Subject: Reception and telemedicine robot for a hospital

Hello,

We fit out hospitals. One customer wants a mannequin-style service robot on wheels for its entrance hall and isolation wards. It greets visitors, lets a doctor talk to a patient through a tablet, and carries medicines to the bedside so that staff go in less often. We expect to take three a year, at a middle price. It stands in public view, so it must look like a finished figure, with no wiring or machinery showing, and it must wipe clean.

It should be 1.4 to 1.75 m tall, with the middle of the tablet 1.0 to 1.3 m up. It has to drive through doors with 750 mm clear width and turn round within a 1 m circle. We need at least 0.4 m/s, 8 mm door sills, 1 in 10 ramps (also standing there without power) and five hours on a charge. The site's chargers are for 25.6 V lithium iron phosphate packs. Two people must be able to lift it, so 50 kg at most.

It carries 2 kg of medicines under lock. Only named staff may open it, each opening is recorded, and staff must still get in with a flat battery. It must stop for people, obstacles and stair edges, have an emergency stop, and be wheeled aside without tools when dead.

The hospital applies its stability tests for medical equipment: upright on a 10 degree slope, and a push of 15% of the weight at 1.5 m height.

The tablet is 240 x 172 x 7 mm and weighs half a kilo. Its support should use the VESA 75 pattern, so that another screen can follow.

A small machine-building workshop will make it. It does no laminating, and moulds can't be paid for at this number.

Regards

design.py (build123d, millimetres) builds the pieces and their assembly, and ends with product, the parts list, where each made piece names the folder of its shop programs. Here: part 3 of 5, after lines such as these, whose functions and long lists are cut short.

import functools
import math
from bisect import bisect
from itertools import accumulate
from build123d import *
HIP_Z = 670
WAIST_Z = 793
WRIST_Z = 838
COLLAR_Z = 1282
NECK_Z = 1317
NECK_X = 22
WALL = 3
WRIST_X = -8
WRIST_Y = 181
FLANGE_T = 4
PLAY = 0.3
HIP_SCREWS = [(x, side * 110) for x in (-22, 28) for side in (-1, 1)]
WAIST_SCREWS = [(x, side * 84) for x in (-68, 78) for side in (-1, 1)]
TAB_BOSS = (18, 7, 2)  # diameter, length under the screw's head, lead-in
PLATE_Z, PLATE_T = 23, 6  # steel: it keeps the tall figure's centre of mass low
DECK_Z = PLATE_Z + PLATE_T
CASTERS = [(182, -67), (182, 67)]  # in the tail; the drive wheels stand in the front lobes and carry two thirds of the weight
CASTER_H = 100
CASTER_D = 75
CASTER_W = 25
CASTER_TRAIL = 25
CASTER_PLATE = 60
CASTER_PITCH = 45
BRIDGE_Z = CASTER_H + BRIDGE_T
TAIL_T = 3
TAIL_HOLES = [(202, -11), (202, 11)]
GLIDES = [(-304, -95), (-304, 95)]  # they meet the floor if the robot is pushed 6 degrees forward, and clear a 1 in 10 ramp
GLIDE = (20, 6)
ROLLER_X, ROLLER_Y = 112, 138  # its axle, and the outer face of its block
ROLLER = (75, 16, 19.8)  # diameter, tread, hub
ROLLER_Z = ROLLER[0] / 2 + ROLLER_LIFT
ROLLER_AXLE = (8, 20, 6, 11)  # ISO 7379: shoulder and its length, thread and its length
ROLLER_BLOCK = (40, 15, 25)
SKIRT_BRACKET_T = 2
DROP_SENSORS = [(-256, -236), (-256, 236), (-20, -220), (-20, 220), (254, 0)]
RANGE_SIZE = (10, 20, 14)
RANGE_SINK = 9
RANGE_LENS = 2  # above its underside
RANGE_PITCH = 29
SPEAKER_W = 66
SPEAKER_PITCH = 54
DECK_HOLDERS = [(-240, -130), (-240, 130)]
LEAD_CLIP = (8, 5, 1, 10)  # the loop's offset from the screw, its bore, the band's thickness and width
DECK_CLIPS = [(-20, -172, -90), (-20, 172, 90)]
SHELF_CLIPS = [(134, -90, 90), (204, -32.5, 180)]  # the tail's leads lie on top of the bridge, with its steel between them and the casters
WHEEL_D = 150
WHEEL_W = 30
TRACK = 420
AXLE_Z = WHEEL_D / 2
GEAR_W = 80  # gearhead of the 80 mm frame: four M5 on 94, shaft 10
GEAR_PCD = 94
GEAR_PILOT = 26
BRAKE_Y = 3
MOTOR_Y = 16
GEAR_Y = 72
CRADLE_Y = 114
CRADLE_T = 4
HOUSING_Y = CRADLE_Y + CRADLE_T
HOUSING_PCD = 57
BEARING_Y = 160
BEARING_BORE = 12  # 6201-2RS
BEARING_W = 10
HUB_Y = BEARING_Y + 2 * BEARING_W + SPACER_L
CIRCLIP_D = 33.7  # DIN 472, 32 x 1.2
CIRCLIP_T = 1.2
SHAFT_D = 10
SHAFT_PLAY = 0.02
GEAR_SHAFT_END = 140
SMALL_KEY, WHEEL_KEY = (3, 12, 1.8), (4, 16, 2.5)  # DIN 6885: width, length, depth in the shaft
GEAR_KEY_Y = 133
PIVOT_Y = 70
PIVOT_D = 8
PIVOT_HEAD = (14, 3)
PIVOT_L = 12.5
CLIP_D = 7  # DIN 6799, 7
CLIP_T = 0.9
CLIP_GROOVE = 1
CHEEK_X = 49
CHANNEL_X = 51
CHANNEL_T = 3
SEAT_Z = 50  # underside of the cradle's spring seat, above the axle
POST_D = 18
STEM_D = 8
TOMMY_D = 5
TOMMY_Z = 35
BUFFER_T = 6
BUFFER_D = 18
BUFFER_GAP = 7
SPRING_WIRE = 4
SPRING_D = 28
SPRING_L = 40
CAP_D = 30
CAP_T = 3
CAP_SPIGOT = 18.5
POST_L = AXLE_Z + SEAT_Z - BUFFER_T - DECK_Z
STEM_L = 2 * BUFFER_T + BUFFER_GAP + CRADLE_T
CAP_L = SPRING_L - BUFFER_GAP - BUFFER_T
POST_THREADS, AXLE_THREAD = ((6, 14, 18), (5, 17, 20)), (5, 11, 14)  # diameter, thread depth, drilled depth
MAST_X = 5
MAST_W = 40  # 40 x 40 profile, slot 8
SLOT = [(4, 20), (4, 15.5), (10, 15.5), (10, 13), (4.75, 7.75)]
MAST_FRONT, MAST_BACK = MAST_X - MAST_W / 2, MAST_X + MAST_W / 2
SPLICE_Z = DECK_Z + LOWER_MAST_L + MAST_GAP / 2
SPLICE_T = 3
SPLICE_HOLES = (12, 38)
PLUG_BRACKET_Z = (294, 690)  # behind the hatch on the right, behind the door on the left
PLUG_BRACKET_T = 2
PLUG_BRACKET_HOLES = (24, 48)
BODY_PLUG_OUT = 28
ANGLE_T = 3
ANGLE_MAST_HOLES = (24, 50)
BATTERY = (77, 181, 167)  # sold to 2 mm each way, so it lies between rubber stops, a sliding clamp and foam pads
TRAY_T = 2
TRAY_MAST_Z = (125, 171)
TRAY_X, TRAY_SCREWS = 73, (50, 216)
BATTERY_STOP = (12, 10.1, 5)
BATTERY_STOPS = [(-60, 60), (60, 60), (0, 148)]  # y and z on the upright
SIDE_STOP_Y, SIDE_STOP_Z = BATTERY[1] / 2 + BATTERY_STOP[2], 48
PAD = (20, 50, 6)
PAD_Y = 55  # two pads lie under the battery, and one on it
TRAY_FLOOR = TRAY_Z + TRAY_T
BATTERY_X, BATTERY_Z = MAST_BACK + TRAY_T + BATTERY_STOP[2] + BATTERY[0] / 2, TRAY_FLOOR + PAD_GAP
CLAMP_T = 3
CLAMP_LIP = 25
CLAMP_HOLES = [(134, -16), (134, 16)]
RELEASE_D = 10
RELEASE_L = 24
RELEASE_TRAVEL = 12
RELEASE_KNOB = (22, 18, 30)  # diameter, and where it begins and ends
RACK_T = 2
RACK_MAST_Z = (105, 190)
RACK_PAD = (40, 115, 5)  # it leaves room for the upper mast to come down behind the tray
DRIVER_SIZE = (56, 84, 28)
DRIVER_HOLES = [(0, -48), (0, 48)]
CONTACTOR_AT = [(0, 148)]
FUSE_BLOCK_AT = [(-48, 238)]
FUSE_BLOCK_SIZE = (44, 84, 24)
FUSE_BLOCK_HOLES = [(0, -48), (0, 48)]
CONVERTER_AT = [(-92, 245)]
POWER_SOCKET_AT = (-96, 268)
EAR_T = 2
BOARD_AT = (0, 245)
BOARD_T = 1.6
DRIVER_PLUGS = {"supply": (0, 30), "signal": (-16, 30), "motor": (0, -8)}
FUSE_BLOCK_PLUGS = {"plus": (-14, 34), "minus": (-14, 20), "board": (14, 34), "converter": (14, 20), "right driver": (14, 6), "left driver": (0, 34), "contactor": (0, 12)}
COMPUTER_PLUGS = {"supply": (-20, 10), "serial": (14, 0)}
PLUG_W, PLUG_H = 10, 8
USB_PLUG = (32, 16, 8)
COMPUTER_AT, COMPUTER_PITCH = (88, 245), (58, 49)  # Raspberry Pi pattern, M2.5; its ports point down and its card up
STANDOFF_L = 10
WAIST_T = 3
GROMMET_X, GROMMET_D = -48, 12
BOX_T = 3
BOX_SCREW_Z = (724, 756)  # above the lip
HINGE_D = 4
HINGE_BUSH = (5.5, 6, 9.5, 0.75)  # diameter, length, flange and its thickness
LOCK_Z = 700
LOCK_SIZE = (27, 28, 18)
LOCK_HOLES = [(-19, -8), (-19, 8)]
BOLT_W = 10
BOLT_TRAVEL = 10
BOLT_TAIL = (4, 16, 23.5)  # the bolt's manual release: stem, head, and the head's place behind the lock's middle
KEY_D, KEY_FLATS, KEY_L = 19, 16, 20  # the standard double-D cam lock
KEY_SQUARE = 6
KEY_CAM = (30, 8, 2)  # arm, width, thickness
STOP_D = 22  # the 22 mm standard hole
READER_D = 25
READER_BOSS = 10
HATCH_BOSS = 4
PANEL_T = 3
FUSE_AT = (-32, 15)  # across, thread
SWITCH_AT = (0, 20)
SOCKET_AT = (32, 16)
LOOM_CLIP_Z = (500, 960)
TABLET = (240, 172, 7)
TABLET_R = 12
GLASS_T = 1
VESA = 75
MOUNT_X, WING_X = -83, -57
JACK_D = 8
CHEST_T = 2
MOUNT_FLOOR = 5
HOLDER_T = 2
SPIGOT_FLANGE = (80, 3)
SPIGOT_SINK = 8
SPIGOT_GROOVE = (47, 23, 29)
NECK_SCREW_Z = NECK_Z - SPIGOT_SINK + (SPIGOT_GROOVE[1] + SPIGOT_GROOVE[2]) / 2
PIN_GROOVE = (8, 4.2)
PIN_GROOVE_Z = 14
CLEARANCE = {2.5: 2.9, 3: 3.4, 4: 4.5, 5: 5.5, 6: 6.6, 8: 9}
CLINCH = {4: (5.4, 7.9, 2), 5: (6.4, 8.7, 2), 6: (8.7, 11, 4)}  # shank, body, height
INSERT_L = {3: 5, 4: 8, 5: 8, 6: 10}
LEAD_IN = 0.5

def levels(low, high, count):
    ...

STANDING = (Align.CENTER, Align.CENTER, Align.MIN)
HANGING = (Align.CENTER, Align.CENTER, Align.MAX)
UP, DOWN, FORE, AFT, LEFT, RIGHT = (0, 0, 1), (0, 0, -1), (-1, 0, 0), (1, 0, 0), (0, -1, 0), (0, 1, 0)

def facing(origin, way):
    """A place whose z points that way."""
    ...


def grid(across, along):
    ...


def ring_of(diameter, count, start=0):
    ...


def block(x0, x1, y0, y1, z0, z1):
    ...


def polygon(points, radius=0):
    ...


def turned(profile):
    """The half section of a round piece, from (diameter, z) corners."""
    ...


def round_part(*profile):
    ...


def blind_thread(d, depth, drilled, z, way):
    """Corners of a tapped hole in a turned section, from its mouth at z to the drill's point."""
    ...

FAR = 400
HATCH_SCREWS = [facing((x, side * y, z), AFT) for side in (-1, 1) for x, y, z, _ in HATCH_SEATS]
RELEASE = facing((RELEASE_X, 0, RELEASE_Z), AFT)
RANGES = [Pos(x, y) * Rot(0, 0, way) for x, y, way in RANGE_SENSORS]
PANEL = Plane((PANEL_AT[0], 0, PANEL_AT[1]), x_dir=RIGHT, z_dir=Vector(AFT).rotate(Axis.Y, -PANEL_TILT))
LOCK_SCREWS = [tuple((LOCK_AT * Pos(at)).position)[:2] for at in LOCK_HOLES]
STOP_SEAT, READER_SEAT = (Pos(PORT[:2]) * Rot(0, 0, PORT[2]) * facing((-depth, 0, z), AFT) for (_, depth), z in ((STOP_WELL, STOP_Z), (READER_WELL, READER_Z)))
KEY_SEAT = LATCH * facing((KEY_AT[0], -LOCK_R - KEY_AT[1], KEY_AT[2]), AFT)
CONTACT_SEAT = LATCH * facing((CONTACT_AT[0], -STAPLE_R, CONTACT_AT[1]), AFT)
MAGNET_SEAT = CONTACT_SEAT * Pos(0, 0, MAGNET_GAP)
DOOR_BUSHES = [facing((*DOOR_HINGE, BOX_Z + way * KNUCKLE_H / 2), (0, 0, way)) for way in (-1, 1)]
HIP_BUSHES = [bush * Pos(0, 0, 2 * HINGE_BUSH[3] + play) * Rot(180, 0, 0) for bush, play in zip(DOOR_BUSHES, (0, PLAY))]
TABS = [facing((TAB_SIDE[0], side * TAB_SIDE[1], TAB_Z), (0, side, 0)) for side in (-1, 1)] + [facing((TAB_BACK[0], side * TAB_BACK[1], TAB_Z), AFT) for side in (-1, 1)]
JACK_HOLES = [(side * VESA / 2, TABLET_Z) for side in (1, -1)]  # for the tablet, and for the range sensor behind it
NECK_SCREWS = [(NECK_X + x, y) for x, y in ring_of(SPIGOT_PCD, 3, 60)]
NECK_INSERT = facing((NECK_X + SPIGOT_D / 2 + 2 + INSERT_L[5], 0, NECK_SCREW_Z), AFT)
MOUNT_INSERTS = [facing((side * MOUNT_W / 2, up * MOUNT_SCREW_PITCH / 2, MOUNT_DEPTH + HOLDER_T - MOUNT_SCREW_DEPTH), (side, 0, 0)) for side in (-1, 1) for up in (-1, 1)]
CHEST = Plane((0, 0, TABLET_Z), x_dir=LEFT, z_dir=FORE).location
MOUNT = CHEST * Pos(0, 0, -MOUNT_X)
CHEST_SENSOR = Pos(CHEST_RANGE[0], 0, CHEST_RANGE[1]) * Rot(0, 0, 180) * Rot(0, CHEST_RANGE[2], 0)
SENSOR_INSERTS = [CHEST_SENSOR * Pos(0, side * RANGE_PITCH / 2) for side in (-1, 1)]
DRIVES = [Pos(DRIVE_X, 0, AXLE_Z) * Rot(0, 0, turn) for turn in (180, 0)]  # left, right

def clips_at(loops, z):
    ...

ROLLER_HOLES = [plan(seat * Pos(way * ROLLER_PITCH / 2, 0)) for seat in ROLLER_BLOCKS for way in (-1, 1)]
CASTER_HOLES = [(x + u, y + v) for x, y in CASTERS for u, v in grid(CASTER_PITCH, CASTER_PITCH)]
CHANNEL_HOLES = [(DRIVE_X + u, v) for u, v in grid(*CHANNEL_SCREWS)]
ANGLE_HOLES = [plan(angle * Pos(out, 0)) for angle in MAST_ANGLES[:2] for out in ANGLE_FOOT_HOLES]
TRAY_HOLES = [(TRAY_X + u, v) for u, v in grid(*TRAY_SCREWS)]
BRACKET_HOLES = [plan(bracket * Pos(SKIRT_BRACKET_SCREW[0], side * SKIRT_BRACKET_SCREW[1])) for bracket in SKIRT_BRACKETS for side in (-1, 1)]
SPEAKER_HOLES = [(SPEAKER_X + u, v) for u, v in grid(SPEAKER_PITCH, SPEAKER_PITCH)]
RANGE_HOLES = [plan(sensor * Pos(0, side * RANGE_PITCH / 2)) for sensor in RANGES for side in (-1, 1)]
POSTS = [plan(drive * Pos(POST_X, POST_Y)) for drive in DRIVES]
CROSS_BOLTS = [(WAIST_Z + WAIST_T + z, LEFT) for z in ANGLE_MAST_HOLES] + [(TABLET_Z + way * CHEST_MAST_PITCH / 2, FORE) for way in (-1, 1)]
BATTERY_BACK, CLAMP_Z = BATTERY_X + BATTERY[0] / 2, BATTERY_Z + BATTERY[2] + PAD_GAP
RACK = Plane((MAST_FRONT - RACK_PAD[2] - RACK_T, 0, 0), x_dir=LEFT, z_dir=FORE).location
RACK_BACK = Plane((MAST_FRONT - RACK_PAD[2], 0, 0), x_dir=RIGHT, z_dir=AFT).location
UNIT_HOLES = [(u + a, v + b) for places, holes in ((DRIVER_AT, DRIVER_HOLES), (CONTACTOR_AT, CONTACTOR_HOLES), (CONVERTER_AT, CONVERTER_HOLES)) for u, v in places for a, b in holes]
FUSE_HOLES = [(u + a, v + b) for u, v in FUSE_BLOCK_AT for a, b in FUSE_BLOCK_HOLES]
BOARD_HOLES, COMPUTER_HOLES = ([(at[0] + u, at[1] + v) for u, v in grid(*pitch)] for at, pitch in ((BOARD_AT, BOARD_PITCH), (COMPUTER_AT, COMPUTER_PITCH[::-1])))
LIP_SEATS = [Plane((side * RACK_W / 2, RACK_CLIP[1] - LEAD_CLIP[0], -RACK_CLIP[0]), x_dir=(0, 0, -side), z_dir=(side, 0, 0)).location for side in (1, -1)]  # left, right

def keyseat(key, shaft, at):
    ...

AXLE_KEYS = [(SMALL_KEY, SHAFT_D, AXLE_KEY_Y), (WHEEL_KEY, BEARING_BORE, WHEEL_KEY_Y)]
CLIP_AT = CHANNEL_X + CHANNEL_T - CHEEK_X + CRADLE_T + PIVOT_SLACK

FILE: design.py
def pivot_pin_profile():
    (head, thick), shank, far = PIVOT_HEAD, PIVOT_D - 0.04, CLIP_AT + CLIP_GROOVE
    return [(0, -thick), (head, -thick), (head, 0), (shank, 0), (shank, CLIP_AT), (CLIP_D, CLIP_AT), (CLIP_D, far), (shank, far), (shank, PIVOT_L - LEAD_IN), (shank - 2 * LEAD_IN, PIVOT_L), (0, PIVOT_L)]


@functools.cache
def make_pivot_pin():
    with BuildPart() as pin:
        revolve(turned(pivot_pin_profile()))
    return pin.part


def post_profile():
    top = POST_L + STEM_L
    return [*blind_thread(*POST_THREADS[0], 0, 1)[::-1], (POST_D - 2 * LEAD_IN, 0), (POST_D, LEAD_IN), (POST_D, POST_L), (STEM_D, POST_L), (STEM_D, top - 0.3), (STEM_D - 0.6, top),
            *blind_thread(*POST_THREADS[1], top, -1)]


@functools.cache
def make_spring_post():
    with BuildPart() as post:
        revolve(turned(post_profile()))
        with Locations(facing((0, 0, TOMMY_Z), AFT)):
            Hole(TOMMY_D / 2)
    return post.part


def cap_profile():
    bore = CLEARANCE[5]
    return [(bore, -CAP_T), (CAP_D, -CAP_T), (CAP_D, 0), (CAP_SPIGOT, 0), (CAP_SPIGOT, CAP_L - LEAD_IN), (CAP_SPIGOT - 2 * LEAD_IN, CAP_L), (bore, CAP_L)]


@functools.cache
def make_spring_cap():
    with BuildPart() as cap:
        revolve(turned(cap_profile()))
    return cap.part


@functools.cache
def tube(outside, bore, length):
    with BuildPart() as ring:
        Cylinder(outside / 2, length, align=STANDING)
        Hole(bore / 2)
    return ring.part


def make_buffer():
    return tube(BUFFER_D, STEM_D + PLAY, BUFFER_T)


def make_drive_spring():
    return tube(SPRING_D, SPRING_D - 2 * SPRING_WIRE, SPRING_L)


# ---- Bought parts

def hexagon(across_flats):
    return polygon(ring_of(across_flats / math.cos(math.pi / 6), 6))


@functools.cache
def screw(kind, d, length):
    """ISO 4762 cap, ISO 7380 button or ISO 7045 pan head."""
    head, high, crown, key = {"cap": (1.5 * d + 1, d, 1.35 * d + 0.9, 0.8 * d), "button": ((1.9 if d < 6 else 1.75) * d, 0.55 * d, 0.8 * d, 0.6 * d), "pan": (1.2 * d + 2, 0.8 * d, 1.1 * d, 0.6 * d)}[kind]
    rim = {"cap": 0.9, "button": 0.3, "pan": 0.45}[kind] * high
    with BuildPart() as part:
        revolve(turned([(0, -length), (0.8 * d, -length), (d, 0.1 * d - length), (d, 0), (head, 0), (head, rim), (crown, high), (0, high)]))
        extrude(Pos(0, 0, high) * hexagon(key), high / 2, dir=DOWN, mode=Mode.SUBTRACT)
    return part.part


@functools.cache
def sunk_screw(d, length):
    """ISO 10642."""
    with BuildPart() as part:
        revolve(turned([(0, 0), (2.24 * d, 0), (d, -0.62 * d), (d, 0.1 * d - length), (0.8 * d, -length), (0, -length)]))
        extrude(hexagon(0.6 * d), d / 2, dir=DOWN, mode=Mode.SUBTRACT)
    return part.part


@functools.cache
def set_screw(d, length):
    with BuildPart() as part:
        revolve(turned([(0, 0), (d, 0), (d, 0.12 * d - length), (0.76 * d, -length), (0, -length)]))
        extrude(hexagon(d / 2), 2, dir=DOWN, mode=Mode.SUBTRACT)
    return part.part


def insert(d):
    return round_part((d, 0), (d + 1, 0), (d + 1, -INSERT_L[d]), (d, -INSERT_L[d]))


def clinch_nut(d):
    shank, body, high = CLINCH[d]
    return round_part((d, -0.9), (shank, -0.9), (shank, 0), (body, 0), (body, high), (d, high))


NUT_T = 3


@functools.cache
def panel_nut(d):
    with BuildPart() as nut:
        extrude(hexagon(d + 4), NUT_T, dir=UP)
        Hole(d / 2)
    return nut.part


@functools.cache
def make_cross_nut():
    """ISO 7040, M6."""
    with BuildPart() as nut:
        extrude(hexagon(10), 5.2, dir=UP)
        revolve(turned([(0, 5.2), (9.4, 5.2), (8, 7), (0, 7)]))
        Hole(3)
    return nut.part


SLOT_NUT_DEPTH = (2.5, 10)


@functools.cache
def make_slot_nut():
    """Its origin lies in the mast's face, and x runs along the slot."""
    lip = MAST_W / 2 - SLOT[1][1]
    half = [(3.9, -SLOT_NUT_DEPTH[0]), (3.9, -lip), (7, -lip), (7, -lip - 2.5), (4.5, -SLOT_NUT_DEPTH[1])]
    with BuildPart() as nut:
        with BuildSketch(Plane.YZ):
            add(polygon(half + [(-y, z) for y, z in half[::-1]]))
        extrude(amount=10, both=True)
        Hole(3)
    return nut.part


@functools.cache
def parallel_key(width, length):
    with BuildPart() as key:
        with BuildSketch():
            SlotOverall(length, width)
        extrude(amount=width)
    return key.part


@functools.cache
def make_pivot_clip():
    with BuildPart() as clip:
        add(tube(14, CLIP_D, CLIP_T))
        add(block(0, 8, -2.9, 2.9, 0, CLIP_T), mode=Mode.SUBTRACT)
    return clip.part


@functools.cache
def make_circlip():
    with BuildPart() as clip:
        add(tube(CIRCLIP_D, CIRCLIP_D - 6.4, CIRCLIP_T))
        add(block(0, CIRCLIP_D, -4, 4, 0, CIRCLIP_T), mode=Mode.SUBTRACT)
    return clip.part


# Brake, motor and gearhead lie along z, as Y does along the axle.
BRAKE_D = 40
BRAKE_DISC = (32, MOTOR_Y - 4, 2)  # diameter, place, thickness
BRAKE_PLUG = (13, (BRAKE_Y + MOTOR_Y) / 2, BRAKE_D / 2 + 5)  # beside the lever, along the axle, above it
LEVER_PIVOT, LEVER_EYE = (BRAKE_PLUG[1], BRAKE_D / 2 + 4), (22.5, 68)  # along the axle, above it
LEVER = (8, 2, 3)  # width, thickness, pin
LEVER_SWING = 8
MOTOR_FLANGE_T = 8
MOTOR_PILOT = (50, 2)
PINION_L = 8
PINION_BORE = 6
PINION_FLAT = 2.5
ROTOR_D = 36
ROTOR_Y = (MOTOR_Y + 10, GEAR_Y - 8)
CARRIER_Y = (GEAR_Y + 12, CRADLE_Y - 12)
GEAR_THREAD = 12
MOTOR_PLUG, PINION_Y = (MOTOR_Y + 24, GEAR_W / 2 + 6), CARRIER_Y[0] - 0.5 - PINION_L


@functools.cache
def make_motor():
    with BuildPart() as motor:
        with BuildSketch(Plane.XY.offset(MOTOR_Y)):
            Circle(GEAR_W / 2 - 2)
        extrude(amount=GEAR_Y - MOTOR_Y - MOTOR_FLANGE_T)
        chamfer(motor.edges().sort_by(Axis.Z)[0], 3)
        with BuildSketch(Plane.XY.offset(GEAR_Y)):
            RectangleRounded(GEAR_W, GEAR_W, 5)
            with Locations(ring_of(GEAR_PCD, 4, 45)):
                Circle(CLEARANCE[5] / 2, mode=Mode.SUBTRACT)
        extrude(amount=-MOTOR_FLANGE_T)
        with Locations((0, 0, GEAR_Y)):
            add(tube(MOTOR_PILOT[0] - 0.05, 8, MOTOR_PILOT[1]))
        add(block(-8, 8, -30, -MOTOR_PLUG[1], MOTOR_PLUG[0] - 7, MOTOR_PLUG[0] + 7))
        revolve(turned([(0, MOTOR_Y), (8, MOTOR_Y), (8, ROTOR_Y[0] - 0.1), (ROTOR_D + 1, ROTOR_Y[0] - 0.1), (ROTOR_D + 1, ROTOR_Y[1] + 0.1), (8, ROTOR_Y[1] + 0.1), (8, GEAR_Y), (0, GEAR_Y)]),
                mode=Mode.SUBTRACT)
    return motor.part


@functools.cache
def make_brake():
    """Its springs clamp the disc on the rotor's rear end unless its coil is fed or its lever pulled."""
    (disc, low, thick), (beside, middle, top), (width, _, pin) = BRAKE_DISC, BRAKE_PLUG, LEVER
    rim, pivot = BRAKE_D / 2, LEVER_PIVOT[1]
    with BuildPart() as brake:
        revolve(turned([(10, BRAKE_Y), (BRAKE_D - 2, BRAKE_Y), (BRAKE_D, BRAKE_Y + 1), (BRAKE_D, MOTOR_Y), (10, MOTOR_Y), (10, low + thick + 0.1), (disc + 1, low + thick + 0.1),
                        (disc + 1, low - 0.1), (10, low - 0.1)]))
        add(block(beside - 4, beside + 4, 5 - rim, -top, middle - 4, middle + 4))
        add([block(side * (width / 2 + 0.1), side * (width / 2 + 3), 2 - rim, -pivot - 4, middle - 4, middle + 4) for side in (-1, 1)])
        with Locations(facing((0, -pivot, middle), AFT)):
            Cylinder(pin / 2 + 0.03, width + 6, mode=Mode.SUBTRACT)
    return brake.part


@functools.cache
def make_brake_lever():
    """One cable draws the two brakes' levers together, its sleeve bearing on one and its wire on the other."""
    (middle, pivot), (face, eye), (width, thick, pin) = LEVER_PIVOT, LEVER_EYE, LEVER
    back = [(3 - pivot, middle + thick / 2), (-42, middle + thick / 2), (-56, face), (-eye - 5, face)]
    with BuildPart() as lever:
        with BuildSketch(Plane.YZ):
            add(polygon(back + [(y, z - thick) for y, z in back[::-1]]))
        extrude(amount=width / 2, both=True)
        with Locations(facing((0, -pivot, middle), AFT)):
            Cylinder(pin / 2, width + 6)
        with Locations((0, -eye)):
            Hole(1)
    return lever.part

@functools.cache
def make_motor_rotor():
    shaft, stub, end, (disc, low, thick) = 7.95, PINION_BORE - 0.04, PINION_Y + PINION_L, BRAKE_DISC
    with BuildPart() as rotor:
        revolve(turned([(0, low), (disc, low), (disc, low + thick), (shaft, low + thick), (shaft, ROTOR_Y[0]), (ROTOR_D, ROTOR_Y[0]), (ROTOR_D, ROTOR_Y[1]), (shaft, ROTOR_Y[1]),
                        (shaft, PINION_Y), (stub, PINION_Y), (stub, end), (0, end)]))
        add(block(PINION_FLAT - 0.02, stub, -stub, stub, PINION_Y, end), mode=Mode.SUBTRACT)
    return rotor.part


def make_sun_pinion():
    with BuildPart() as pinion:
        add(tube(12, PINION_BORE, PINION_L))
        add(block(PINION_FLAT, 4, -3, 3, 0, PINION_L))
    return pinion.part


@functools.cache
def make_gearhead():
    low, high, boss, (pilot, depth) = CARRIER_Y[0] - 0.1, CARRIER_Y[1] + 0.1, HOUSING_Y + 3, MOTOR_PILOT
    with BuildPart() as gearhead:
        with BuildSketch(Plane.XY.offset(GEAR_Y)):
            RectangleRounded(GEAR_W, GEAR_W, 5)
        extrude(amount=CRADLE_Y - GEAR_Y)
        with Locations((0, 0, CRADLE_Y)):
            Cylinder((GEAR_PILOT - 0.05) / 2, boss - CRADLE_Y, align=STANDING)
        for face, align in ((GEAR_Y, STANDING), (CRADLE_Y, HANGING)):
            with Locations([(x, y, face) for x, y in ring_of(GEAR_PCD, 4, 45)]):
                Cylinder(2.5, GEAR_THREAD, align=align, mode=Mode.SUBTRACT)
        revolve(turned([(0, GEAR_Y), (pilot, GEAR_Y), (pilot, GEAR_Y + depth + 0.5), (12.1, GEAR_Y + depth + 0.5), (12.1, low), (52, low), (52, high),
                        (SHAFT_D + 0.03, high), (SHAFT_D + 0.03, boss), (0, boss)]), mode=Mode.SUBTRACT)
    return gearhead.part


@functools.cache
def make_gearhead_shaft():
    shaft, seat = SHAFT_D - SHAFT_PLAY, keyseat(SMALL_KEY, SHAFT_D, GEAR_KEY_Y)
    with BuildPart() as output:
        revolve(turned([(0, CARRIER_Y[0]), (50, CARRIER_Y[0]), (50, CARRIER_Y[1]), (shaft, CARRIER_Y[1]), (shaft, GEAR_SHAFT_END - LEAD_IN), (shaft - 2 * LEAD_IN, GEAR_SHAFT_END), (0, GEAR_SHAFT_END)]))
        extrude(seat, 4, dir=AFT, mode=Mode.SUBTRACT)
    return output.part


RIM_D, WHEEL_Y = WHEEL_D - 22, ((TRACK - WHEEL_W) / 2, (TRACK + WHEEL_W) / 2)


@functools.cache
def make_wheel_hub():
    (low, high), web = WHEEL_Y, TRACK / 2
    with BuildPart() as hub:
        revolve(turned([(BEARING_BORE, HUB_Y), (18, HUB_Y), (18, low), (34, low), (38, web - 3), (RIM_D - 12, web - 3), (RIM_D - 8, low), (RIM_D, low), (RIM_D, high), (RIM_D - 8, high),
                        (RIM_D - 12, web + 3), (38, web + 3), (34, high), (BEARING_BORE, high)]))
        with Locations([(x, y, web) for x, y in ring_of(77, 6)]):
            Hole(11)
        add(block(0, 7.8, -WHEEL_KEY[0] / 2, WHEEL_KEY[0] / 2, HUB_Y, high), mode=Mode.SUBTRACT)
    return hub.part


@functools.cache
def make_tyre():
    with BuildPart() as tyre:
        with Locations((0, 0, WHEEL_Y[0])):
            add(tube(WHEEL_D, RIM_D, WHEEL_W))
        fillet(tyre.edges().filter_by(GeomType.CIRCLE).group_by(SortBy.RADIUS)[-1], 6)
    return tyre.part


CASTER_PLATE_T = 3
RACE_D = 44
RACE_Z = CASTER_H - 9
FORK_T = 2.5
CASTER_AXLE = 8


@functools.cache
def make_caster_plate():
    under = RACE_Z - 2 * FORK_T - 0.1
    with BuildPart() as plate:
        with BuildSketch(Plane.XY.offset(CASTER_H)):
            RectangleRounded(CASTER_PLATE, CASTER_PLATE, 6)
            with Locations(grid(CASTER_PITCH, CASTER_PITCH)):
                Circle(CLEARANCE[6] / 2, mode=Mode.SUBTRACT)
        extrude(amount=-CASTER_PLATE_T)
        revolve(turned([(0, CASTER_H - 1), (RACE_D, CASTER_H - 1), (RACE_D, RACE_Z), (11.9, RACE_Z), (11.9, under), (22, under), (22, under - 3), (0, under - 3)]))
    return plate.part


@functools.cache
def make_caster_fork():
    inner, top, axle = CASTER_W / 2 + 0.5, RACE_Z - 2 * FORK_T, CASTER_D / 2
    with BuildPart() as fork:
        with BuildSketch(Plane.XZ):
            add(polygon([(-15, top + 1), (CASTER_TRAIL - 9, axle - 9), (CASTER_TRAIL + 10, axle - 9), (CASTER_TRAIL + 10, axle + 16), (15, top + 1)]))
        extrude(amount=inner + FORK_T, both=True)
        Box(FAR, 2 * inner, FAR, mode=Mode.SUBTRACT)
        with Locations((0, 0, top)):
            add(tube(RACE_D, 12, 2 * FORK_T))
        with Locations(facing((CASTER_TRAIL, 0, axle), RIGHT)):
            Cylinder((CASTER_AXLE - 0.1) / 2, 2 * (inner + FORK_T + 1.5))
    return fork.part


@functools.cache
def make_caster_wheel():
    with BuildPart() as wheel:
        Cylinder(CASTER_D / 2, CASTER_W)
        fillet(wheel.edges().filter_by(GeomType.CIRCLE), 5)
        Hole(CASTER_AXLE / 2)
    return wheel.part


@functools.cache
def make_roller():
    diameter, tread, hub = ROLLER
    with BuildPart() as roller:
        Cylinder(diameter / 2, tread)
        fillet(roller.edges().filter_by(GeomType.CIRCLE), 2)
        Cylinder(ROLLER_AXLE[0], hub)
        Hole(ROLLER_AXLE[0] / 2 + 0.03)
    return roller.part


@functools.cache
def make_roller_axle():
    """A shoulder screw; its origin lies in the shoulder."""
    shoulder, length, d, thread = ROLLER_AXLE
    top = length + 5.5
    with BuildPart() as axle:
        revolve(turned([(0, -thread), (0.8 * d, -thread), (d, 0.1 * d - thread), (d, 0), (shoulder - 0.02, 0), (shoulder - 0.02, length), (13, length), (13, top), (0, top)]))
        extrude(Pos(0, 0, top) * hexagon(4), 3.3, dir=DOWN, mode=Mode.SUBTRACT)
    return axle.part


BATTERY_PLUGS = {"plus": (-26, -78), "minus": (-12, -78), "charge": (2, -78)}


def plugs(places, z):
    return [block(u - PLUG_W / 2, u + PLUG_W / 2, v - PLUG_W / 2, v + PLUG_W / 2, z, z + PLUG_H) for u, v in places.values()]


def make_battery():
    with BuildPart() as battery:
        Box(*BATTERY, align=STANDING)
        fillet(battery.edges(), 3)
        add(plugs(BATTERY_PLUGS, BATTERY[2]))
    return battery.part


def eared_unit(size, holes, sockets):
    """A case on a foot with two screw ears, and its keyed sockets."""
    with BuildPart() as unit:
        with BuildSketch():
            RectangleRounded(*size[:2], 2)
        extrude(amount=size[2])
        with BuildSketch():
            SlotCenterPoint((0, 0), holes[0], 11)
            with Locations(holes):
                Circle(CLEARANCE[4] / 2, mode=Mode.SUBTRACT)
        extrude(amount=EAR_T)
        add(plugs(sockets, size[2]))
    return unit.part


@functools.cache
def make_motor_driver():
    return eared_unit(DRIVER_SIZE, DRIVER_HOLES, DRIVER_PLUGS)


def make_fuse_block():
    with BuildPart() as fuses:
        add(eared_unit(FUSE_BLOCK_SIZE, FUSE_BLOCK_HOLES, FUSE_BLOCK_PLUGS))
        with Locations([(u, -18, FUSE_BLOCK_SIZE[2]) for u in levels(-15, 15, 4)]):
            Box(5, 19, 7, align=STANDING)
    return fuses.part


PORTS_X, PORTS_H = (35, 54), 17


def make_computer():
    """With the loudspeaker's plug in its middle port."""
    length, width, height = USB_PLUG
    with BuildPart() as computer:
        with BuildSketch():
            with Locations((10, 0)):
                RectangleRounded(85, 56, 3)
            with Locations(grid(*COMPUTER_PITCH)):
                Circle(CLEARANCE[2.5] / 2, mode=Mode.SUBTRACT)
        extrude(amount=BOARD_T)
        add([block(*PORTS_X, v - 7, v + 7, BOARD_T, PORTS_H) for v in (-19, 0, 19)] + [block(-7, 8, -7, 8, BOARD_T, 8)] + plugs(COMPUTER_PLUGS, BOARD_T))
        add(block(PORTS_X[1], PORTS_X[1] + length, -width / 2, width / 2, PORTS_H - height, PORTS_H))
    return computer.part


SPEAKER_H = 34


def make_speaker():
    with BuildPart() as speaker:
        with BuildSketch():
            RectangleRounded(SPEAKER_W, SPEAKER_W, 6)
            Circle(26, mode=Mode.SUBTRACT)
            with Locations(grid(SPEAKER_PITCH, SPEAKER_PITCH)):
                Circle(CLEARANCE[4] / 2, mode=Mode.SUBTRACT)
        extrude(amount=EAR_T)
        revolve(turned([(52, EAR_T), (60, EAR_T), (34, 18), (45, 18), (45, SPEAKER_H), (0, SPEAKER_H), (0, 10), (18, 13)]))
    return speaker.part


SENSOR_D = 12
SENSOR_L = 46


@functools.cache
def make_range_sensor():
    """It looks along x, and hangs by its ears in a window."""
    with BuildPart() as sensor:
        with BuildSketch():
            RectangleRounded(RANGE_SIZE[0], RANGE_PITCH + 8, 2)
            with Locations((0, -RANGE_PITCH / 2), (0, RANGE_PITCH / 2)):
                Circle(CLEARANCE[3] / 2, mode=Mode.SUBTRACT)
        extrude(amount=EAR_T)
        with Locations((0, 0, -RANGE_SINK)):
            Box(*RANGE_SIZE, align=STANDING)
        with Locations([facing((RANGE_SIZE[0] / 2, y, RANGE_LENS - RANGE_SINK), AFT) for y in (-3, 3)]):
            Cylinder(1.5, 1, mode=Mode.SUBTRACT)
    return sensor.part


def make_glide():
    diameter, height = GLIDE
    return round_part((0, -height), (diameter - 6, -height), (diameter, 3 - height), (diameter, 0), (5, 0), (5, PLATE_T), (0, PLATE_T))


def make_battery_stop():
    root, tip, height = BATTERY_STOP
    return round_part((0, 0), (root, 0), (tip, -height), (0, -height))


def make_hinge_bush():
    (outside, length, flange, thick), bore = HINGE_BUSH, HINGE_D + 0.05
    return round_part((bore, thick - length), (outside, thick - length), (outside, 0), (flange, 0), (flange, thick), (bore, thick))


def make_grommet():
    bore, barb, rim, lip = GROMMET_D - 4, GROMMET_D + 1, GROMMET_D + 4, 1.5
    return round_part((bore, -lip), (GROMMET_D - 1, -lip), (barb, 0), (GROMMET_D, 0), (GROMMET_D, WAIST_T), (rim, WAIST_T), (rim, WAIST_T + lip), (bore, WAIST_T + lip))


def panel_part(thread, head, behind, length):
    """A unit that goes through a panel from its face at z = 0; its nut runs on the first 12 mm."""
    return round_part((0, -length), (behind, -length), (behind, -12), (thread, -12), (thread, 0), *head)


STOP_L = 42
SWITCH_L = 34
SOCKET_L_BEHIND = 16
FUSE_L = 40
READER_L = 20


def make_stop_button():
    return panel_part(STOP_D, [(29, 0), (29, 8), (20, 10), (20, 17), (40, 19), (40, 25), (30, 30), (0, 32)], 20, STOP_L)


def make_main_switch():
    return panel_part(SWITCH_AT[1], [(25, 0), (25, 2), (22, 3), (17, 3), (17, 7), (0, 8)], 18, SWITCH_L)


def round_socket(d):
    return panel_part(d, [(d + 3, 0), (d + 3, 2), (d, 2), (d, 9), (d - 4, 9), (d - 4, 1), (0, 1)], d - 4, SOCKET_L_BEHIND)


def make_fuse_holder():
    return panel_part(FUSE_AT[1], [(18, 0), (18, 3), (14, 3), (14, 12), (0, 12)], 13, FUSE_L)


def make_fingerprint_reader():
    return round_part((0, -READER_L), (READER_D, -READER_L), (READER_D, 0), (28, 0), (28, 2), (24, 2.5), (16, 1), (0, 1))


RELEASE_STEM = (5, 7, 3, -4)  # stem, its collar, the collar's length, and where its travel ends


def make_release_control():
    stem, collar, length, front = RELEASE_STEM
    back = front - RELEASE_TRAVEL - length
    return round_part((0, -RELEASE_L), (RELEASE_D - 1, -RELEASE_L), (RELEASE_D - 1, -12), (RELEASE_D, -12), (RELEASE_D, 0), (14, 0), (14, 3), (stem + 0.06, 3), (stem + 0.06, front),
                      (collar + 0.06, front), (collar + 0.06, back), (0, back))


def make_release_knob():
    """It is pulled to free the wheels, and a quarter turn locks it."""
    (stem, collar, length, front), (knob, low, high) = RELEASE_STEM, RELEASE_KNOB
    shoulder = front - RELEASE_TRAVEL
    return round_part((0, shoulder - length), (collar, shoulder - length), (collar, shoulder), (stem, shoulder), (stem, low - 4), (10, low - 4), (10, low), (knob, low + 4), (knob, high - 3),
                      (knob - 6, high), (0, high))


BARREL_D = 12
CAM_Z = -KEY_L - 1.5


def make_key_lock():
    bore = BARREL_D + 0.06
    with BuildPart() as body:
        revolve(turned([(bore, -KEY_L), (KEY_D, -KEY_L), (KEY_D, 0), (22, 0), (22, 1.5), (20, 3), (bore, 3), (bore, -3.9), (bore + 2, -3.9), (bore + 2, -6.1), (bore, -6.1)]))
        add([block(-KEY_D, KEY_D, side * KEY_FLATS / 2, side * KEY_D, -KEY_L, 0) for side in (-1, 1)], mode=Mode.SUBTRACT)
    return body.part


BARREL_THREAD = (CAM_Z - KEY_CAM[2] + 0.1, CAM_Z + 7)


def make_key_barrel():
    with BuildPart() as barrel:
        revolve(turned([(0, CAM_Z), (BARREL_D, CAM_Z), (BARREL_D, -6), (BARREL_D + 2, -6), (BARREL_D + 2, -4), (BARREL_D, -4), (BARREL_D, 3), (10, 3), (10, -2), (7, -2), (7, 3), (0, 3)]))
        add(block(-KEY_SQUARE / 2, KEY_SQUARE / 2, -KEY_SQUARE / 2, KEY_SQUARE / 2, BARREL_THREAD[0], CAM_Z))
        with Locations((0, 0, BARREL_THREAD[1])):
            Cylinder(2, KEY_L, align=HANGING, mode=Mode.SUBTRACT)
    return barrel.part


def make_key_cam():
    """It hangs between the lock and the head of the bolt's tail, and draws the bolt when the key is turned."""
    arm, width, thick = KEY_CAM
    with BuildPart() as cam:
        with BuildSketch(Plane.XY.offset(CAM_Z)):
            SlotCenterPoint((-arm / 2, 0), (0, 0), width)
            Circle(BARREL_D / 2 + 1)
            Rectangle(KEY_SQUARE + 0.1, KEY_SQUARE + 0.1, mode=Mode.SUBTRACT)
        extrude(amount=-thick)
    return cam.part


def plain_round(diameter, length):
    return round_part((0, 0), (diameter, 0), (diameter, length), (0, length))


ROUND_PLUG_L = 36


def round_plug(d):
    return round_part((0, 1), (d - 4.2, 1), (d - 4.2, 9), (d, 9), (d, 3), (d + 3, 3), (d + 3, 14), (d - 1, 14), (d - 1, 28), (d - 5, ROUND_PLUG_L), (0, ROUND_PLUG_L))


JACK_L = 13


def chest_jack():
    return round_part((0, -JACK_L), (6.5, -JACK_L), (6.5, -8), (JACK_D, -8), (JACK_D, 0), (10, 0), (10, 2), (5.6, 2), (5.6, -8), (0, -8))


TABLET_PLUG_L = 34


def chest_plug():
    return round_part((0, -7.5), (5.5, -7.5), (5.5, 2), (10, 2), (10, TABLET_PLUG_L), (0, TABLET_PLUG_L))


LOOM_CLIP = (16, 13, 2, 14)  # as LEAD_CLIP


def loop_height(clip):
    return clip[1] / 2 + clip[2]


@functools.cache
def p_clip(size, screw_d):
    """The cable runs along x."""
    (offset, bore, band, width), height = size, loop_height(size)
    with BuildPart() as clip:
        with BuildSketch(Plane.YZ):
            with Locations((offset, height)):
                Circle(height)
            with Locations((-screw_d - band, 0)):
                Rectangle(offset + screw_d + band, band, align=Align.MIN)
            with Locations((offset, height)):
                Circle(bore / 2, mode=Mode.SUBTRACT)
        extrude(amount=width / 2, both=True)
        Hole(CLEARANCE[screw_d] / 2)
    return clip.part


HOLDER_LOOP = (6, 6)  # height and bore


@functools.cache
def make_cable_holder():
    height, bore = HOLDER_LOOP
    with BuildPart() as holder:
        Box(14, 14, 2, align=STANDING)
        with Locations(facing((-3, 0, height), AFT)):
            add(tube(bore + 3, bore, 6))
    return holder.part


def make_battery_pad():
    with BuildPart() as pad:
        Box(*PAD, align=HANGING)
    return pad.part


BOLT_COLLAR = (LOCK_SIZE[1] / 2 - 2, 4)


def make_lock():
    front, collar = BOLT_COLLAR
    middle, half = LOCK_SIZE[2] / 2, BOLT_W / 2 + 0.1
    with BuildPart() as lock:
        Box(*LOCK_SIZE, align=STANDING)
        add(block(LOCK_HOLES[0][0] - 5, 0, -LOCK_SIZE[1] / 2, LOCK_SIZE[1] / 2, 0, EAR_T))
        with Locations(LOCK_HOLES):
            Hole(CLEARANCE[3] / 2)
        add(block(-half, half, -LOCK_SIZE[1] / 2 + 1, LOCK_SIZE[1], middle - half, middle + half), mode=Mode.SUBTRACT)
        add(block(-half - 2, half + 2, front - collar - BOLT_TRAVEL, front, middle - half, middle + half), mode=Mode.SUBTRACT)
        with Locations(facing((0, 0, middle), LEFT)):
            Hole(BOLT_TAIL[0] / 2 + 0.1)
    return lock.part


def make_lock_bolt():
    front, collar = BOLT_COLLAR
    half, face, tip = BOLT_W / 2, LOCK_SIZE[1] / 2, LOCK_SIZE[1] / 2 + BOLT_TRAVEL
    with BuildPart() as bolt:
        with BuildSketch(Plane.XY.offset(LOCK_SIZE[2] / 2)):
            add(polygon([(-half, -2), (half, -2), (half, face), (1 - half, tip), (-half, tip)]))
            with Locations((0, front - collar / 2)):
                Rectangle(BOLT_W + 4, collar)
        extrude(amount=half, both=True)
        with Locations(facing((0, 0, LOCK_SIZE[2] / 2), LEFT)):
            stem, head, out = BOLT_TAIL
            add(round_part((0, 0), (stem, 0), (stem, out), (head, out), (head, out + 2), (0, out + 2)))
    return bolt.part


def make_tablet():
    with BuildPart() as tablet:
        with BuildSketch():
            RectangleRounded(*TABLET[:2], TABLET_R)
        extrude(amount=TABLET[2] - GLASS_T)
        fillet(tablet.edges().group_by(Axis.Z)[0], 2)
    return tablet.part


def make_tablet_glass():
    with BuildPart() as glass:
        with BuildSketch():
            RectangleRounded(TABLET[0] - 1, TABLET[1] - 1, TABLET_R - 0.5)
        extrude(amount=GLASS_T)
    return glass.part


# ---- Where the copies stand

HERE = Location()
FLIP = Rot(180, 0, 0)
AXLES = [drive * Rot(-90, 0, 0) for drive in DRIVES]
JACK, SENSOR_JACK = (facing((WING_X, *at), FORE) for at in JACK_HOLES)
ROLLER_AXLES = [facing((ROLLER_X, side * ROLLER_Y, ROLLER_Z), (0, side, 0)) for side in (-1, 1)]
LIP_CLIPS = [RACK * seat for seat in LIP_SEATS]
LEAD_CLIPS = clips_at(DECK_CLIPS, DECK_Z) + clips_at(SHELF_CLIPS, BRIDGE_Z) + LIP_CLIPS
WRISTS = [Pos(WRIST_X, side * WRIST_Y, WRIST_Z) for side in (-1, 1)]
PIVOTS = [drive * facing((side * (CHANNEL_X + CHANNEL_T), PIVOT_Y, 0), (-side, 0, 0)) for drive in DRIVES for side in (-1, 1)]
PLUG_SHELVES = [Pos(MAST_X, side * MAST_W / 2, z) * Rot(0, 0, side * 90) for side, z in zip((1, -1), PLUG_BRACKET_Z)]
FIGURE_SOCKET = PLUG_SHELVES[0] * Pos(BODY_PLUG_OUT, 0) * FLIP
HIP_SOCKET = PLUG_SHELVES[1] * Pos(BODY_PLUG_OUT, 0, PLUG_BRACKET_T)
POWER_SOCKET = RACK_BACK * Pos(POWER_SOCKET_AT)
BOARD = RACK * Pos(*BOARD_AT, STANDOFF_L - RACK_T)
COMPUTER = RACK_BACK * Pos(*COMPUTER_AT, STANDOFF_L - RACK_T) * Rot(0, 0, -90)
FUSE_BLOCK, CONTACTOR, CONVERTER = RACK_BACK * Pos(FUSE_BLOCK_AT[0]), RACK * Pos(CONTACTOR_AT[0]), RACK * Pos(CONVERTER_AT[0])
SPRING_Z = AXLE_Z + SEAT_Z + CRADLE_T


def level(holes, z):
    return [Pos(x, y, z) for x, y in holes]


def on_axles(y, holes=((0, 0),)):
    return [axle * Pos(u, v, y) for axle in AXLES for u, v in holes]


def on_rack(holes, height, side=RACK):
    return [side * Pos(u, v, height) for u, v in holes]


def on_mast(heights, way):
    return [facing((MAST_X + way[0] * MAST_W / 2, way[1] * MAST_W / 2, z), way) for z in heights]


def lifted(places, height):
    return [place * Pos(0, 0, height) for place in places]


def behind(places, depth):
    return [place * Pos(0, 0, -depth) * FLIP for place in places]


def keys_at(key, shaft, y):
    return [axle * facing((shaft / 2 - key[2], 0, y), AFT) for axle in AXLES]


# Each screw that goes into the mast, and the thickness of what it holds there
MAST_FIXINGS = {"Foot angle": (on_mast([DECK_Z + z for z in ANGLE_MAST_HOLES], LEFT) + on_mast([DECK_Z + z for z in ANGLE_MAST_HOLES], RIGHT), ANGLE_T),
                "Battery tray": (on_mast(TRAY_MAST_Z, AFT), TRAY_T),
                "Lower splice": (on_mast([SPLICE_Z - along for along in SPLICE_HOLES], AFT), SPLICE_T),
                "Upper splice": (on_mast([SPLICE_Z + along for along in SPLICE_HOLES], AFT), SPLICE_T),
                "Plug bracket": ([place for way, shelf in zip((RIGHT, LEFT), PLUG_BRACKET_Z) for place in on_mast([shelf + z for z in PLUG_BRACKET_HOLES], way)], PLUG_BRACKET_T),
                "Medicine box": (on_mast(BOX_SCREW_Z, AFT), BOX_T),
                "Loom clip": (on_mast(LOOM_CLIP_Z, FORE), LOOM_CLIP[2])}
SLOT_FIXINGS = {**MAST_FIXINGS, "Electronics tray": (on_mast(RACK_MAST_Z, FORE), RACK_PAD[2] + RACK_T)}  # the tray takes longer screws
DECK_FIXINGS = {"Pivot channel": (CHANNEL_HOLES, CHANNEL_T), "Foot angle": (ANGLE_HOLES, ANGLE_T), "Skirt bracket": (BRACKET_HOLES, SKIRT_BRACKET_T)}
PANEL_UNITS = {name: [PANEL.location * Pos(across, 0)] for name, (across, _) in (("Main switch", SWITCH_AT), ("Charge socket", SOCKET_AT), ("Fuse holder", FUSE_AT))}
CROSS_SEATS = [place for z, way in CROSS_BOLTS for place in on_mast([z], way)]
WASHER = (17, 6.4, 3)  # DIN 7349: thick enough to bridge the mast's slot

AT = {
    "Caster": level(CASTERS, 0), "Caster wheel": [facing((x + CASTER_TRAIL, y, CASTER_D / 2), RIGHT) for x, y in CASTERS],
    "Caster nut": level(CASTER_HOLES, BRIDGE_Z), "Caster screw": behind(level(CASTER_HOLES, CASTER_H), CASTER_PLATE_T),
    "Bridge screw": level(TRAY_HOLES, TRAY_FLOOR), "Tail screw": behind(level(TAIL_HOLES, CASTER_H), TAIL_T), "Glide": level(GLIDES, PLATE_Z),
    "Deck screw": [place for holes, thickness in DECK_FIXINGS.values() for place in level(holes, DECK_Z + thickness)],
    "Pivot bush": lifted(PIVOTS, CHANNEL_X + CHANNEL_T - CHEEK_X), "Pivot pin": PIVOTS, "Pivot clip": [place * Rot(0, 0, 180) for place in lifted(PIVOTS, CLIP_AT + 0.05)],
    "Motor screw": behind(on_axles(GEAR_Y, ring_of(GEAR_PCD, 4, 45)), MOTOR_FLANGE_T),
    "Gearhead screw": on_axles(HOUSING_Y, ring_of(GEAR_PCD, 4, 45)), "Housing screw": behind(on_axles(CRADLE_Y, ring_of(HOUSING_PCD, 4)), 0),
    "Gearhead key": keys_at(SMALL_KEY, SHAFT_D, GEAR_KEY_Y), "Axle key": keys_at(*AXLE_KEYS[0]), "Wheel key": keys_at(*AXLE_KEYS[1]),
    "Coupling screw": [axle * facing((SHAFT_D / 2 - SMALL_KEY[2] + SMALL_KEY[0] + 5, 0, GEAR_KEY_Y), AFT) for axle in AXLES],
    "Bearing": [axle * Pos(0, 0, y) for axle in AXLES for y in (BEARING_Y, HUB_Y - BEARING_W)],
    "Wheel washer": on_axles(WHEEL_Y[1]), "Wheel screw": on_axles(WHEEL_Y[1] + 2),
    "Post screw": behind(level(POSTS, PLATE_Z), 0), "Buffer": level(POSTS, DECK_Z + POST_L) + level(POSTS, SPRING_Z + BUFFER_GAP),
    "Spring cap": behind(level(POSTS, SPRING_Z + SPRING_L), 0), "Cap screw": level(POSTS, SPRING_Z + SPRING_L + CAP_T),
    "Slot nut": [place for places, _ in SLOT_FIXINGS.values() for place in places],
    "Mast screw": [place for places, thickness in MAST_FIXINGS.values() for place in lifted(places, thickness)], "Tray screw": lifted(*SLOT_FIXINGS["Electronics tray"]),
    "Cross bolt": lifted(CROSS_SEATS[:2], ANGLE_T) + lifted(CROSS_SEATS[2:], CHEST_T), "Cross washer": behind(CROSS_SEATS[2:], MAST_W),
    "Cross nut": behind(CROSS_SEATS[:2], MAST_W + ANGLE_T) + behind(CROSS_SEATS[2:], MAST_W + WASHER[2]),
    "Mast foot screw": behind(level([(MAST_X, 0)], PLATE_Z), 0), "Loom clip": on_mast(LOOM_CLIP_Z, FORE),
    "Clamp screw": level(CLAMP_HOLES, BRIDGE_Z + CLAMP_T),
    "Battery pad": [Pos(BATTERY_BACK - CLAMP_LIP + PAD[0] / 2 + 1, 0, CLAMP_Z), *(Pos(BATTERY_X, side * PAD_Y, TRAY_FLOOR + PAD[2]) * Rot(0, 0, 90) for side in (-1, 1))],
    "Battery stop": [facing((MAST_BACK + TRAY_T, y, z), FORE) for y, z in BATTERY_STOPS] + [facing((TRAY_X, side * SIDE_STOP_Y, SIDE_STOP_Z), (0, side, 0)) for side in (-1, 1)],
    "Cable holder": [place * Rot(0, 0, 90) for place in level(DECK_HOLDERS, DECK_Z)],
    "Lead clip": LEAD_CLIPS, "Clip screw": lifted(LEAD_CLIPS, LEAD_CLIP[2]),
    "Roller": lifted(ROLLER_AXLES, ROLLER_AXLE[1] / 2), "Roller axle": ROLLER_AXLES, "Roller screw": level(ROLLER_HOLES, DECK_Z + ROLLER_BLOCK[2]),
    "Release nut": behind([RELEASE], CLAMP_T), "Key nut": behind([KEY_SEAT], WALL), "Key cam screw": behind([KEY_SEAT], KEY_CAM[2] - CAM_Z),
    "Door contact": behind([CONTACT_SEAT], 0), "Door magnet": [MAGNET_SEAT],
    "Loom socket": [FIGURE_SOCKET, HIP_SOCKET],
    "Drop sensor": level(DROP_SENSORS, PLATE_Z - 2), "Sensor nut": level(DROP_SENSORS, DECK_Z), "Range sensor": lifted(RANGES, DECK_Z) + [CHEST_SENSOR], "Range screw": level(RANGE_HOLES, DECK_Z + EAR_T),
    "Speaker screw": level(SPEAKER_HOLES, DECK_Z + EAR_T),
    "Tray nut": behind(on_rack(UNIT_HOLES, 0) + on_rack(FUSE_HOLES, 0, RACK_BACK) + LIP_CLIPS, RACK_T), "Unit screw": on_rack(UNIT_HOLES, EAR_T) + on_rack(FUSE_HOLES, EAR_T, RACK_BACK),
    "Board standoff": on_rack(BOARD_HOLES, -RACK_T), "Board screw": on_rack(BOARD_HOLES, STANDOFF_L - RACK_T + BOARD_T),
    "Computer standoff": on_rack(COMPUTER_HOLES, -RACK_T, RACK_BACK), "Computer screw": on_rack(COMPUTER_HOLES, STANDOFF_L - RACK_T + BOARD_T, RACK_BACK),
    "Hatch insert": HATCH_SCREWS, "Hatch screw": lifted(HATCH_SCREWS, HATCH_BOSS),
    **PANEL_UNITS,
    "Switch nut": behind(PANEL_UNITS["Main switch"], PANEL_T), "Fuse nut": behind(PANEL_UNITS["Fuse holder"], PANEL_T), "Power nut": behind([POWER_SOCKET], RACK_T),
    "Socket nut": behind(PANEL_UNITS["Charge socket"], PANEL_T) + behind([FIGURE_SOCKET, HIP_SOCKET], PLUG_BRACKET_T),
    "Stop button": [STOP_SEAT], "Stop nut": behind([STOP_SEAT], WALL), "Hinge bush": DOOR_BUSHES + HIP_BUSHES, "Jack nut": behind([JACK, SENSOR_JACK], CHEST_T),
    "Hip insert": level(HIP_SCREWS, HIP_Z), "Hip screw": level(HIP_SCREWS, HIP_Z + FLANGE_T),
    "Lock insert": level(LOCK_SCREWS, LOCK_Z), "Lock screw": level(LOCK_SCREWS, LOCK_Z + EAR_T),
    "Waist insert": level(WAIST_SCREWS, WAIST_Z), "Waist screw": level(WAIST_SCREWS, WAIST_Z + WAIST_T),
    "Waist nut": behind(level(ANGLE_HOLES, WAIST_Z), 0) + behind(TABS, WAIST_T), "Angle screw": level(ANGLE_HOLES, WAIST_Z + WAIST_T + ANGLE_T), "Torso screw": lifted(TABS, TAB_BOSS[1]),
    "Fingerprint reader": [READER_SEAT], "Reader nut": behind([READER_SEAT], READER_BOSS),
    "Chest nut": behind([CHEST * Pos(u, v, -WING_X) for u, v in grid(VESA, VESA)], CHEST_T), "Mount screw": [MOUNT * Pos(u, v, MOUNT_FLOOR) for u, v in grid(VESA, VESA)],
    "Mount insert": [MOUNT * place for place in MOUNT_INSERTS], "Tablet screw": lifted([MOUNT * place for place in MOUNT_INSERTS[:2]], HOLDER_T),
    "Tablet stud": [MOUNT * place for place in MOUNT_INSERTS[2:]], "Sensor insert": SENSOR_INSERTS, "Sensor screw": lifted(SENSOR_INSERTS, EAR_T),

    "Neck insert": level(NECK_SCREWS, COLLAR_Z), "Neck screw": level(NECK_SCREWS, NECK_Z - SPIGOT_SINK + SPIGOT_FLANGE[1]),
    "Head insert": [NECK_INSERT], "Head screw": [facing((NECK_X + SPIGOT_GROOVE[0] / 2 + 16, 0, NECK_SCREW_Z), AFT)],
    "Wrist screw": [wrist * facing((PIN_GROOVE[0] / 2 + 5, 0, PIN_GROOVE_Z), AFT) for wrist in WRISTS],
}


# ---- Wiring

def spot(place, x=0, y=0, z=0):
    return [round(v, 2) for v in (place * Pos(x, y, z)).position]


def lead(d, colour, *corners, start="frame", to="frame"):
    """A cable along straight runs that are joined by bends of four diameters. Its ends lie on the bodies named."""
    corners = [Vector(corner) for corner in corners]
    ways = [(b - a).normalized() for a, b in zip(corners, corners[1:])]
    points = [(corners[0], ways[0])]
    for corner, before, after in zip(corners[1:], ways, ways[1:]):
        setback = 4 * d * math.tan(math.radians(before.get_angle(after) / 2))
        points += [(corner - before * setback, before), (corner + after * setback, after)]
    points.append((corners[-1], ways[-1]))
    kept = [point for point, last in zip(points, [None, *points]) if last is None or (point[0] - last[0]).length > 1]
    return {"d": d, "finish": f"{colour} plastic",
            "through": [[{0: start, len(kept) - 1: to}.get(k, "frame"), [round(v, 1) for v in at], [round(v, 3) for v in way]] for k, (at, way) in enumerate(kept)]}


def socket_on(unit, height, sockets):
    """Tells for a unit the two corners of a cable that leaves one of its sockets and turns so far above it."""
    def corners(name, turn):
        return [spot(unit, *sockets[name], height), spot(unit, *sockets[name], height + turn)]
    return corners


def over(point, z):
    return point[0], point[1], z


def arch(start, z, end, *via):
    """Corners of a cable that rises from one pair of corners to a height, crosses there, and comes down to another pair."""
    return [*start, over(start[-1], z), *(over(point, z) for point in via), over(end[-1], z), *end[::-1]]
